Our laboratories store and ship samples in 96-well deep-well plates and need a closure that can be used again.
We are asking for a sealing mat that closes all 96 wells of one plate.

1. **Plate.** Polypropylene, ANSI/SLAS footprint 127.76 x 85.48 mm. It has 8 rows and 12 columns of round wells at 9 mm pitch. The centre of A1 is 14.38 mm from the short edge and 11.24 mm from the long edge. Well mouths are 7.9 ±0.1 mm in bore. Nothing may reach past the footprint.
2. **Stacking.** At most 1.5 mm may stand above the well rims.
3. **Sealing.** Each well is shut separately against evaporation and carry-over, through shaking, transport and storage at -80 °C.
4. **Staying on.** It must stay seated with as little as 0.5 ml of air left in each well, rims dry or damp.
5. **Handling.** It goes on by thumb, with no more than 50 N at a time and no press. It comes off with one gloved hand at 15 N or less, while the other holds the plate.
6. **Sampling.** A 21 gauge needle must reach any one well with 5 N or less, without opening its neighbours.
7. **Reuse.** Between uses it is taken off the plate, washed in mild detergent, rinsed with water or 70% ethanol, and steam sterilised at 121 °C for 15 minutes.
8. **Orientation.** Users must see which way round it goes, and which well is which.
9. **Mass.** No more than 25 g, to keep loaded shakers in balance.
10. **Supply.** 200,000 a year, at a middle price. The maker is a moulding shop. There is money for one mould, and no labour for hand trimming or assembly.

---

**What the plate and the user impose**

- The outer well centres span 99 x 63 mm. Neighbouring bores are only 1.1 mm apart.
- At 0.5 ml of air, a 7.9 mm bore (49 mm²) has about 10 mm free above the liquid. A short closure can enter the well without touching the sample.
- The hard cases are the seal at -80 °C, the air trapped on closing, and getting 96 tight closures off by hand.

**Closing 96 wells with one piece**

1. **A sheet with 96 plugs.** Three other layouts lose:
   - Adhesive film cannot be washed and used again.
   - A flat rubber sheet needs a clamp. At 0.3 MPa on a 0.5 mm ring round each mouth, that is 13.2 mm² x 96 x 0.3 = 380 N.
   - Strips of eight caps make twelve loose pieces to seat, wash and keep in order.

   Plugs hold themselves by friction, and the sheet keeps their pitch.

2. **Silicone, 50 Shore A, platinum cured.** It bears steam at 121 °C, water and ethanol. EPDM turns glassy near -55 °C, and polypropylene caps are brittle well before -80 °C. Silicone also stiffens in deep cold, so the cold seal must be tested.

3. **Hollow plugs, open at the top.** The wall can bend inward as the plug enters. Solid plugs would add 98 mm³ each, or 9.4 cm³ in all. That takes the mat from about 17 g to nearly 28 g, over the limit. The needle would also have to pass 4 mm of rubber instead of a thin floor.

**A seal that survives the freezer**

4. **An 8.5 mm band in a 7.9 mm bore.** The interference is 0.6 mm, or 7% of the band's diameter. Cooling by 100 K shrinks the band more than the bore by about 8.5 x 100 x 0.00022 = 0.19 mm. Allowing 0.1 mm for a wide well and 0.15 mm for a small band leaves 0.16 mm. An interference of 0.4 mm would leave none.

5. **The band sits 1.1 mm below the sheet.** Its crown has a 0.6 mm radius, so contact is a narrow ring. Above it the wall tapers in at 30° to a 7.85 mm neck. The grip therefore lies inside the well, below the rim's edge.

6. **A tip that finds the mouth.** The flat of the tip is 6.3 mm across, 0.8 mm a side smaller than the bore. A rounded nose and a 12° cone lead up to the band. The plug enters about 0.5 mm before it touches, which centres the mat before any force is needed. Nose, cone, band and neck together take 3 mm.

**Trapped air against friction**

7. **Holding force.** After first contact the plug travels 2.5 mm and traps up to 2.5 x 49 = 122 mm³ of air. In 0.5 ml that raises the pressure by 101 x (0.5/0.378 - 1) = 33 kPa, which lifts each plug with 1.6 N. A dry plug holds an estimated 4.6 N, a wet one only 1.5 N. More interference would help wet wells but would make seating harder. I keep the thumb force. A rule of dry rims, with the mat rolled on from one side to let air out, would not meet the brief. Before release the plug must be changed to trap less air or grip better when damp, until even the smallest band stays down in the widest well over 0.5 ml of air. It must still keep to the thumb and peel limits and pass the cold leak test. The model does not have this change yet: it still has the plug described here.

8. **Seating.** One plug enters with an estimated 6.9 N, so four take 28 N before trapped air. The whole press is about 35 N, and 24 presses close the plate.

**Getting it off again**

9. **Peeling, not lifting.** A straight lift would need 96 x 4.6 = 442 N. A limp sheet frees one column after another. Each column takes about 8 x 5 = 40 mJ over 13.5 mm of hand travel, or 3 N on average, with a peak near 10 N.

10. **A 1 mm sheet.** At the 1.5 mm allowed it would be 3.4 times as stiff in bending and would resist the peel.

11. **Two tabs beyond column 12.** Each is 6.5 mm long and about 15 mm wide at the root, with a 47 mm recess between them. The user bends up one tab instead of the full 78 mm edge. The roots have 1 mm radii, because a sharp notch would start a tear.

12. **Two corners cut by 7 mm at the row H edge.** The grid is centred, so the mat would also fit turned half round. The cuts and tabs show the right way. One cut narrows the row H tab to 9.5 mm where it is pinched. There 15 N gives 15/9.5 = 1.6 MPa, against a strength of about 8 MPa. The row A tab is the better one to pull.

**A floor for the needle**

13. **A 0.6 mm floor in each plug.** The pocket's mouth is 6.5 mm across and the flat of the floor about 4 mm, which gives the needle a clear target. Piercing is estimated at 3 N. The hole largely closes but is no longer a full seal.

**What one mould asks of the shape**

- Liquid silicone is injected into a heated two-plate mould. A single cavity has 72 s a piece in 4,000 hours a year.
- The mould parts at the sheet's top face, so no flash line crosses a band.
- The upper half carries 96 pocket pins with 1° of draft. They withdraw first, so the hollow walls can bend in as the mat is peeled from the lower half. Each band then passes a neck 0.32 mm a side smaller.
- Walls stay near 1 mm: 1.2 mm at the band, 0.85 mm at the neck.
- A cold-runner valve gate feeds the middle of the top face, between four pockets. The farthest corner is about 73 mm away. No runner is left to trim.
- Flat margins of 8.6 mm beside column 1 and 4.2 mm beside row A take the printed legend: letters A to H, 4 mm high, and numbers 1 to 12, 2.5 mm high, each in line with its row or column. This legend is still missing from the model.
- There are no bought parts.

**From mould to bag**

1. Mould the mat and peel it out.
2. Post-cure it lying flat, to drive off volatiles.
3. Wash it, then pad print the legend in black silicone ink and cure it.
4. Inspect for thin floors and flash, try it on a reference plate, and bag it. Nothing is joined.

**Check against the brief**

1. Plate: met. The mat is 122.7 x 78 mm with its tabs, 2.5 and 3.7 mm inside the footprint's edges. Plates with other bores need another mat.
2. Stacking: met by the nominal 1 mm of sheet, not yet shown for the thickest one. The 0.3 mm root radius spreads to 8.45 mm at the sheet, so a sharp rim meets it up to 0.3 mm early in the tightest bore. Even unsqueezed, that makes 1.3 mm, or 1.4 mm over a gate pip of 0.1 mm. Only 0.1 mm is left for the sheet's thickness tolerance, so the moulder must agree to hold sheet and pip within 1.2 mm together, or the sheet must be thinner.
3. Sealing: to be tested with whole floors, missed at a pierced one. By size, 0.16 mm of interference remains at -80 °C. The sheet also tries to shrink about 1.1 mm more than the plate at the end columns and pulls their plugs sideways, so the corner wells need a cold leak test.
4. Staying on: dry, to be tested, with 4.6 N against 1.6 N. Damp, missed, with 1.5 N against 1.6 N.
5. Handling: to be tested. Seating is about 35 N in a nominal bore. Four very tacky plugs may take 60 N, over the limit, and a 7.8 mm bore, where the neck also rubs, adds to the force. Such plugs are pressed two at a time. The peel peak is estimated at 10 N. Tack and a tight bore raise that too, so the worst peak must be worked out against the 15 N before release.
6. Sampling: force to be tested, estimated at 3 N. Each neighbour keeps its own band. The mat is held down while the needle works.
7. Reuse: the material suits it; life over many cycles is to be tested. A pierced floor no longer seals its well fully in later uses, which misses point 3, and a thicker one would take more needle force without surely closing. Question for the buyer: may a pierced mat be replaced before its plate goes back into storage? The mat must not be autoclaved on a closed plate, since heated air pushes the plugs out.
8. Orientation: which way round is met, by the cut corners and tabs. Which well is which isn't met by the mat as modelled: it depends on the printed letters and numbers, which are still to be drawn, and to be tested for wear.
9. Mass: met, about 17 g (14.6 cm³ x 1.15 g/cm³).
10. Supply: one mould, no trimming and no assembly, met. The 72 s cycle is to be tested. Price is not costed.

design.py (build123d, millimetres) builds the pieces and their assembly, and ends with product, the parts list, where each made piece names the folder of its shop programs. Its other words: bodies: what moves as one, the first standing still; order: each copy with the way it comes from, and how far; show: about six seconds of the product at work; limbs: a latch, tab or flap that bends as part of its piece; yearly: how many are made in a year; spec: the ratings, loads, sizes and flows of such a product.

FILE: design.py
"""Silicone sealing mat for a 96-well deep-well plate with round wells: one moulding, lying on its plug tips."""
from math import cos, degrees, hypot, radians, tan

from build123d import *

# Grid of plugs, centred on the sheet: ANSI/SLAS 4, 96 wells, A1 at the back left
COLUMNS, ROWS, PITCH = 12, 8, 9

# Carrier sheet
LENGTH, WIDTH, SHEET = 122.7, 78, 1
CUT_CORNER = 7  # at both ends of row H
CORNER_R = 0.5
GRAMS = 17  # of the whole mat

# Peel tabs beyond column 12, and the recess between them
TAB_LENGTH = 6.5
RECESS_WIDTH = 47  # at the tabs' roots
TAB_FLARE = 15  # degrees
TAB_TIP_R, TAB_ROOT_R = 1.5, 1

# Plug: a hollow cup whose wall bends in, so that its band presses on the well's bore and seals
PLUG_LENGTH = 3  # below the sheet, which lands on the well's rim
WELL_BORE = 7.9  # mouth of the plate's round well, give or take 0.1
INTERFERENCE = 0.6  # 7% of the band's diameter; 0.16 is left after -80 C and both sizes' scatter
BAND_Z, BAND_R = 1.9, 0.6  # height of the band above the tip, and its crown
LEAD_IN = 12  # degrees off the axis, from the tip to the band
BACK_TAPER = 30  # degrees, to a neck that clears the bore: the grip lies below the well's mouth
TIP_BLEND = 0.7  # finds the well's mouth
ROOT_R = 0.3  # keeps a tear from starting under the sheet

# Pocket in each plug
POCKET_D, FLOOR_BLEND = 6.2, 1
MOUTH_CHAMFER = 0.15
POCKET_DRAFT = 1  # degrees
FLOOR = 0.6  # membrane that a needle pierces

# Peeling: a tab lifts column 12 out of its wells, and the other columns follow one by one
PEEL_ANGLE = 120
COLUMN_PULL = [(0, 0), (2, 10), (4, 3.5), (9, 1)]  # mm of the hand's way and N: about 40 mJ frees the 8 plugs of a column
BEND_FORCE = 0.7  # N that keep the sheet folded back

HEIGHT = PLUG_LENGTH + SHEET
BAND_D = WELL_BORE + INTERFERENCE
LAND_D = (BAND_D + PITCH) / 2  # ring of sheet round each plug
END_X, SIDE_Y = LENGTH / 2, WIDTH / 2
A1_X, A1_Y = -(COLUMNS - 1) * PITCH / 2, (ROWS - 1) * PITCH / 2
TAB_ROOT_X, TAB_ROOT_Y = END_X - TAB_LENGTH, RECESS_WIDTH / 2
TAB_TIP_Y = TAB_ROOT_Y + TAB_LENGTH * tan(radians(TAB_FLARE))
PINCH = [END_X - TAB_LENGTH / 3, (TAB_TIP_Y + SIDE_Y) / 2, HEIGHT]  # on the row A tab
PEEL_X = -A1_X - PITCH / 2  # between columns 11 and 12
PEEL_ARM = PINCH[0] - PEEL_X
PEEL_STEP = round(PITCH * (1 - cos(radians(PEEL_ANGLE))), 1)  # the hand's way for each further column
HANG = round(hypot(PINCH[0] + END_X, PINCH[1] + SIDE_Y))  # from the pinch to the far corner
WEIGHT = round(GRAMS * 9.81 / 1000, 2)
PLATE = f"96 deep-well plate, round wells of {WELL_BORE}"


def corner(sketch, point):
    return sketch.vertices().sort_by_distance(point)[0]


def blend(before, point, after, leg):
    """A curve that rounds the corner at point, from leg before it to leg after it."""
    start, end = (Vector(point) + (Vector(p) - Vector(point)).normalized() * leg for p in (before, after))
    return Bezier(start, point, end)


def plug():
    """One hollow plug, with the ring of sheet that it hangs from."""
    with BuildPart() as cup:
        with BuildSketch(Plane.XZ) as section:
            with BuildLine():
                band = CenterArc((BAND_D / 2 - BAND_R, BAND_Z), BAND_R, -LEAD_IN, LEAD_IN + BACK_TAPER)
                low, high = band @ 0, band @ 1
                tip = (low.X - low.Y * tan(radians(LEAD_IN)), 0)
                root = (high.X - (PLUG_LENGTH - high.Y) * tan(radians(BACK_TAPER)), PLUG_LENGTH)
                mouth = (POCKET_D / 2, HEIGHT)
                floor = (POCKET_D / 2 - (HEIGHT - FLOOR) * tan(radians(POCKET_DRAFT)), FLOOR)
                nose = blend((0, 0), tip, low, TIP_BLEND)
                dish = blend(mouth, floor, (0, FLOOR), FLOOR_BLEND)
                Polyline(high, root, (LAND_D / 2, PLUG_LENGTH), (LAND_D / 2, HEIGHT), mouth, dish @ 0)
                Polyline(dish @ 1, (0, FLOOR), (0, 0), nose @ 0)
                Line(nose @ 1, low)
            make_face()
            fillet(corner(section, root), ROOT_R)
            chamfer(corner(section, mouth), MOUTH_CHAMFER)
        revolve(axis=Axis.Z)
    return cup.part


def make_mat():
    cup = plug()
    wells = GridLocations(PITCH, PITCH, COLUMNS, ROWS).locations
    roots = [(TAB_ROOT_X, TAB_ROOT_Y), (TAB_ROOT_X, -TAB_ROOT_Y)]
    tips = [(END_X, -TAB_TIP_Y), (END_X, TAB_TIP_Y)]
    with BuildPart() as mat:
        with BuildSketch(Plane.XY.offset(PLUG_LENGTH)) as outline:
            Rectangle(LENGTH, WIDTH)
            chamfer(outline.vertices().group_by(Axis.Y)[0], CUT_CORNER)
            fillet(outline.vertices(), CORNER_R)
            Polygon(*roots, *tips, align=None, mode=Mode.SUBTRACT)
            fillet([corner(outline, p) for p in roots], TAB_ROOT_R)
            fillet([corner(outline, p) for p in tips], TAB_TIP_R)
            with Locations(wells):
                Circle(LAND_D / 2, mode=Mode.SUBTRACT)
        extrude(amount=SHEET)
        with Locations(wells):
            add(cup)
    return mat.part


if __name__ == "__main__":
    assembly = Compound(children=[
        Location((0, 0, 0)) * make_mat(),  # Mat-1
    ])

product = {
    "name": "96-well deep-well plate sealing mat",
    "yearly": 200000,
    "pieces": {"Mat": {"folder": "mat", "material": "silicone", "finish": "clear frosted"}},  # 50 Shore A
    "bodies": {"mat": ["Mat-1"]},
    "limbs": [{"name": "peel", "of": "Mat-1", "box": [[PEEL_X, -SIDE_Y - 1, -1], [END_X + 1, SIDE_Y + 1, HEIGHT + 1]],
               "at": [PEEL_X, 0, HEIGHT - SHEET / 2], "axis": [0, -1, 0], "range": [0, PEEL_ANGLE]}],
    "order": [{"put": ["Mat-1"]}],
    "show": [{"move": {"peel": PEEL_ANGLE}, "seconds": 3}, {"move": {"peel": 0}, "seconds": 3}],
    "spec": {
        "size": [LENGTH, WIDTH, HEIGHT],
        "grams": GRAMS,
        "mates": [["Mat-1", "pitch 9"]],  # the plugs go into the 96 round wells of a deep-well plate
        "wetted": ["Mat-1"],
        "meets": ["water", "ethanol", "autoclave"],
        "range_c": [-80, 121],
        # At a friction of 0.8 a band enters its well with 6.9 N, holds with 4.6 N (wet 1.5 N) and is freed by 5 mJ.
        "acts": [
            # The limp sheet leaves the bench little by little, until it hangs from the tab
            {"act": "lift", "mate": "bench", "grip": "Mat-1", "at": PINCH, "by": ["weight"],
             "curve": [[0, 0], [1, 0.01], [50, 0.06], [HANG, WEIGHT], [HANG + 20, WEIGHT]], "source": "worked"},
            # A thumb seats four plugs in half-full wells, and does so 24 times over
            {"act": "push cap", "mate": PLATE, "grip": "Mat-1", "at": [A1_X + PITCH / 2, A1_Y - PITCH / 2, HEIGHT],
             "by": ["friction of the bands in the wells", "back pressure"],
             "curve": [[0, 0], [0.7, 0.5], [1.5, 14], [2.2, 29], [2.5, 20], [PLUG_LENGTH - 0.1, 21], [PLUG_LENGTH, 35]],
             "source": "worked"},
            {"act": "pierce a floor", "mate": "needle, 21 G", "at": [A1_X, A1_Y, FLOOR], "hold": "Mat-1",
             "by": ["stretch and tear of the floor"], "curve": [[0, 0], [3, 3], [3.5, 0.8], [10, 0.8]], "source": "estimated"},
            # Column 12 leaves the plate's wells in the first 36 degrees; after that the sheet only bends
            {"act": "seal peel", "joint": "peel", "from": 0, "to": PEEL_ANGLE, "grip": "Mat-1", "at": PINCH,
             "by": ["friction of the bands in the wells", "suction"],
             "curve": [*[[round(degrees(way / PEEL_ARM)), pull] for way, pull in COLUMN_PULL], [PEEL_ANGLE, BEND_FORCE]],
             "source": "worked"},
            {"act": "peel off the other columns", "mate": PLATE, "grip": "Mat-1", "at": PINCH,
             "by": ["friction of the bands in the wells", "suction"],
             "curve": [*[[column * PEEL_STEP + way, max(pull, BEND_FORCE)] for column in range(COLUMNS - 1) for way, pull in COLUMN_PULL],
                       [(COLUMNS - 1) * PEEL_STEP, WEIGHT]], "source": "worked"},
        ],
    },
}
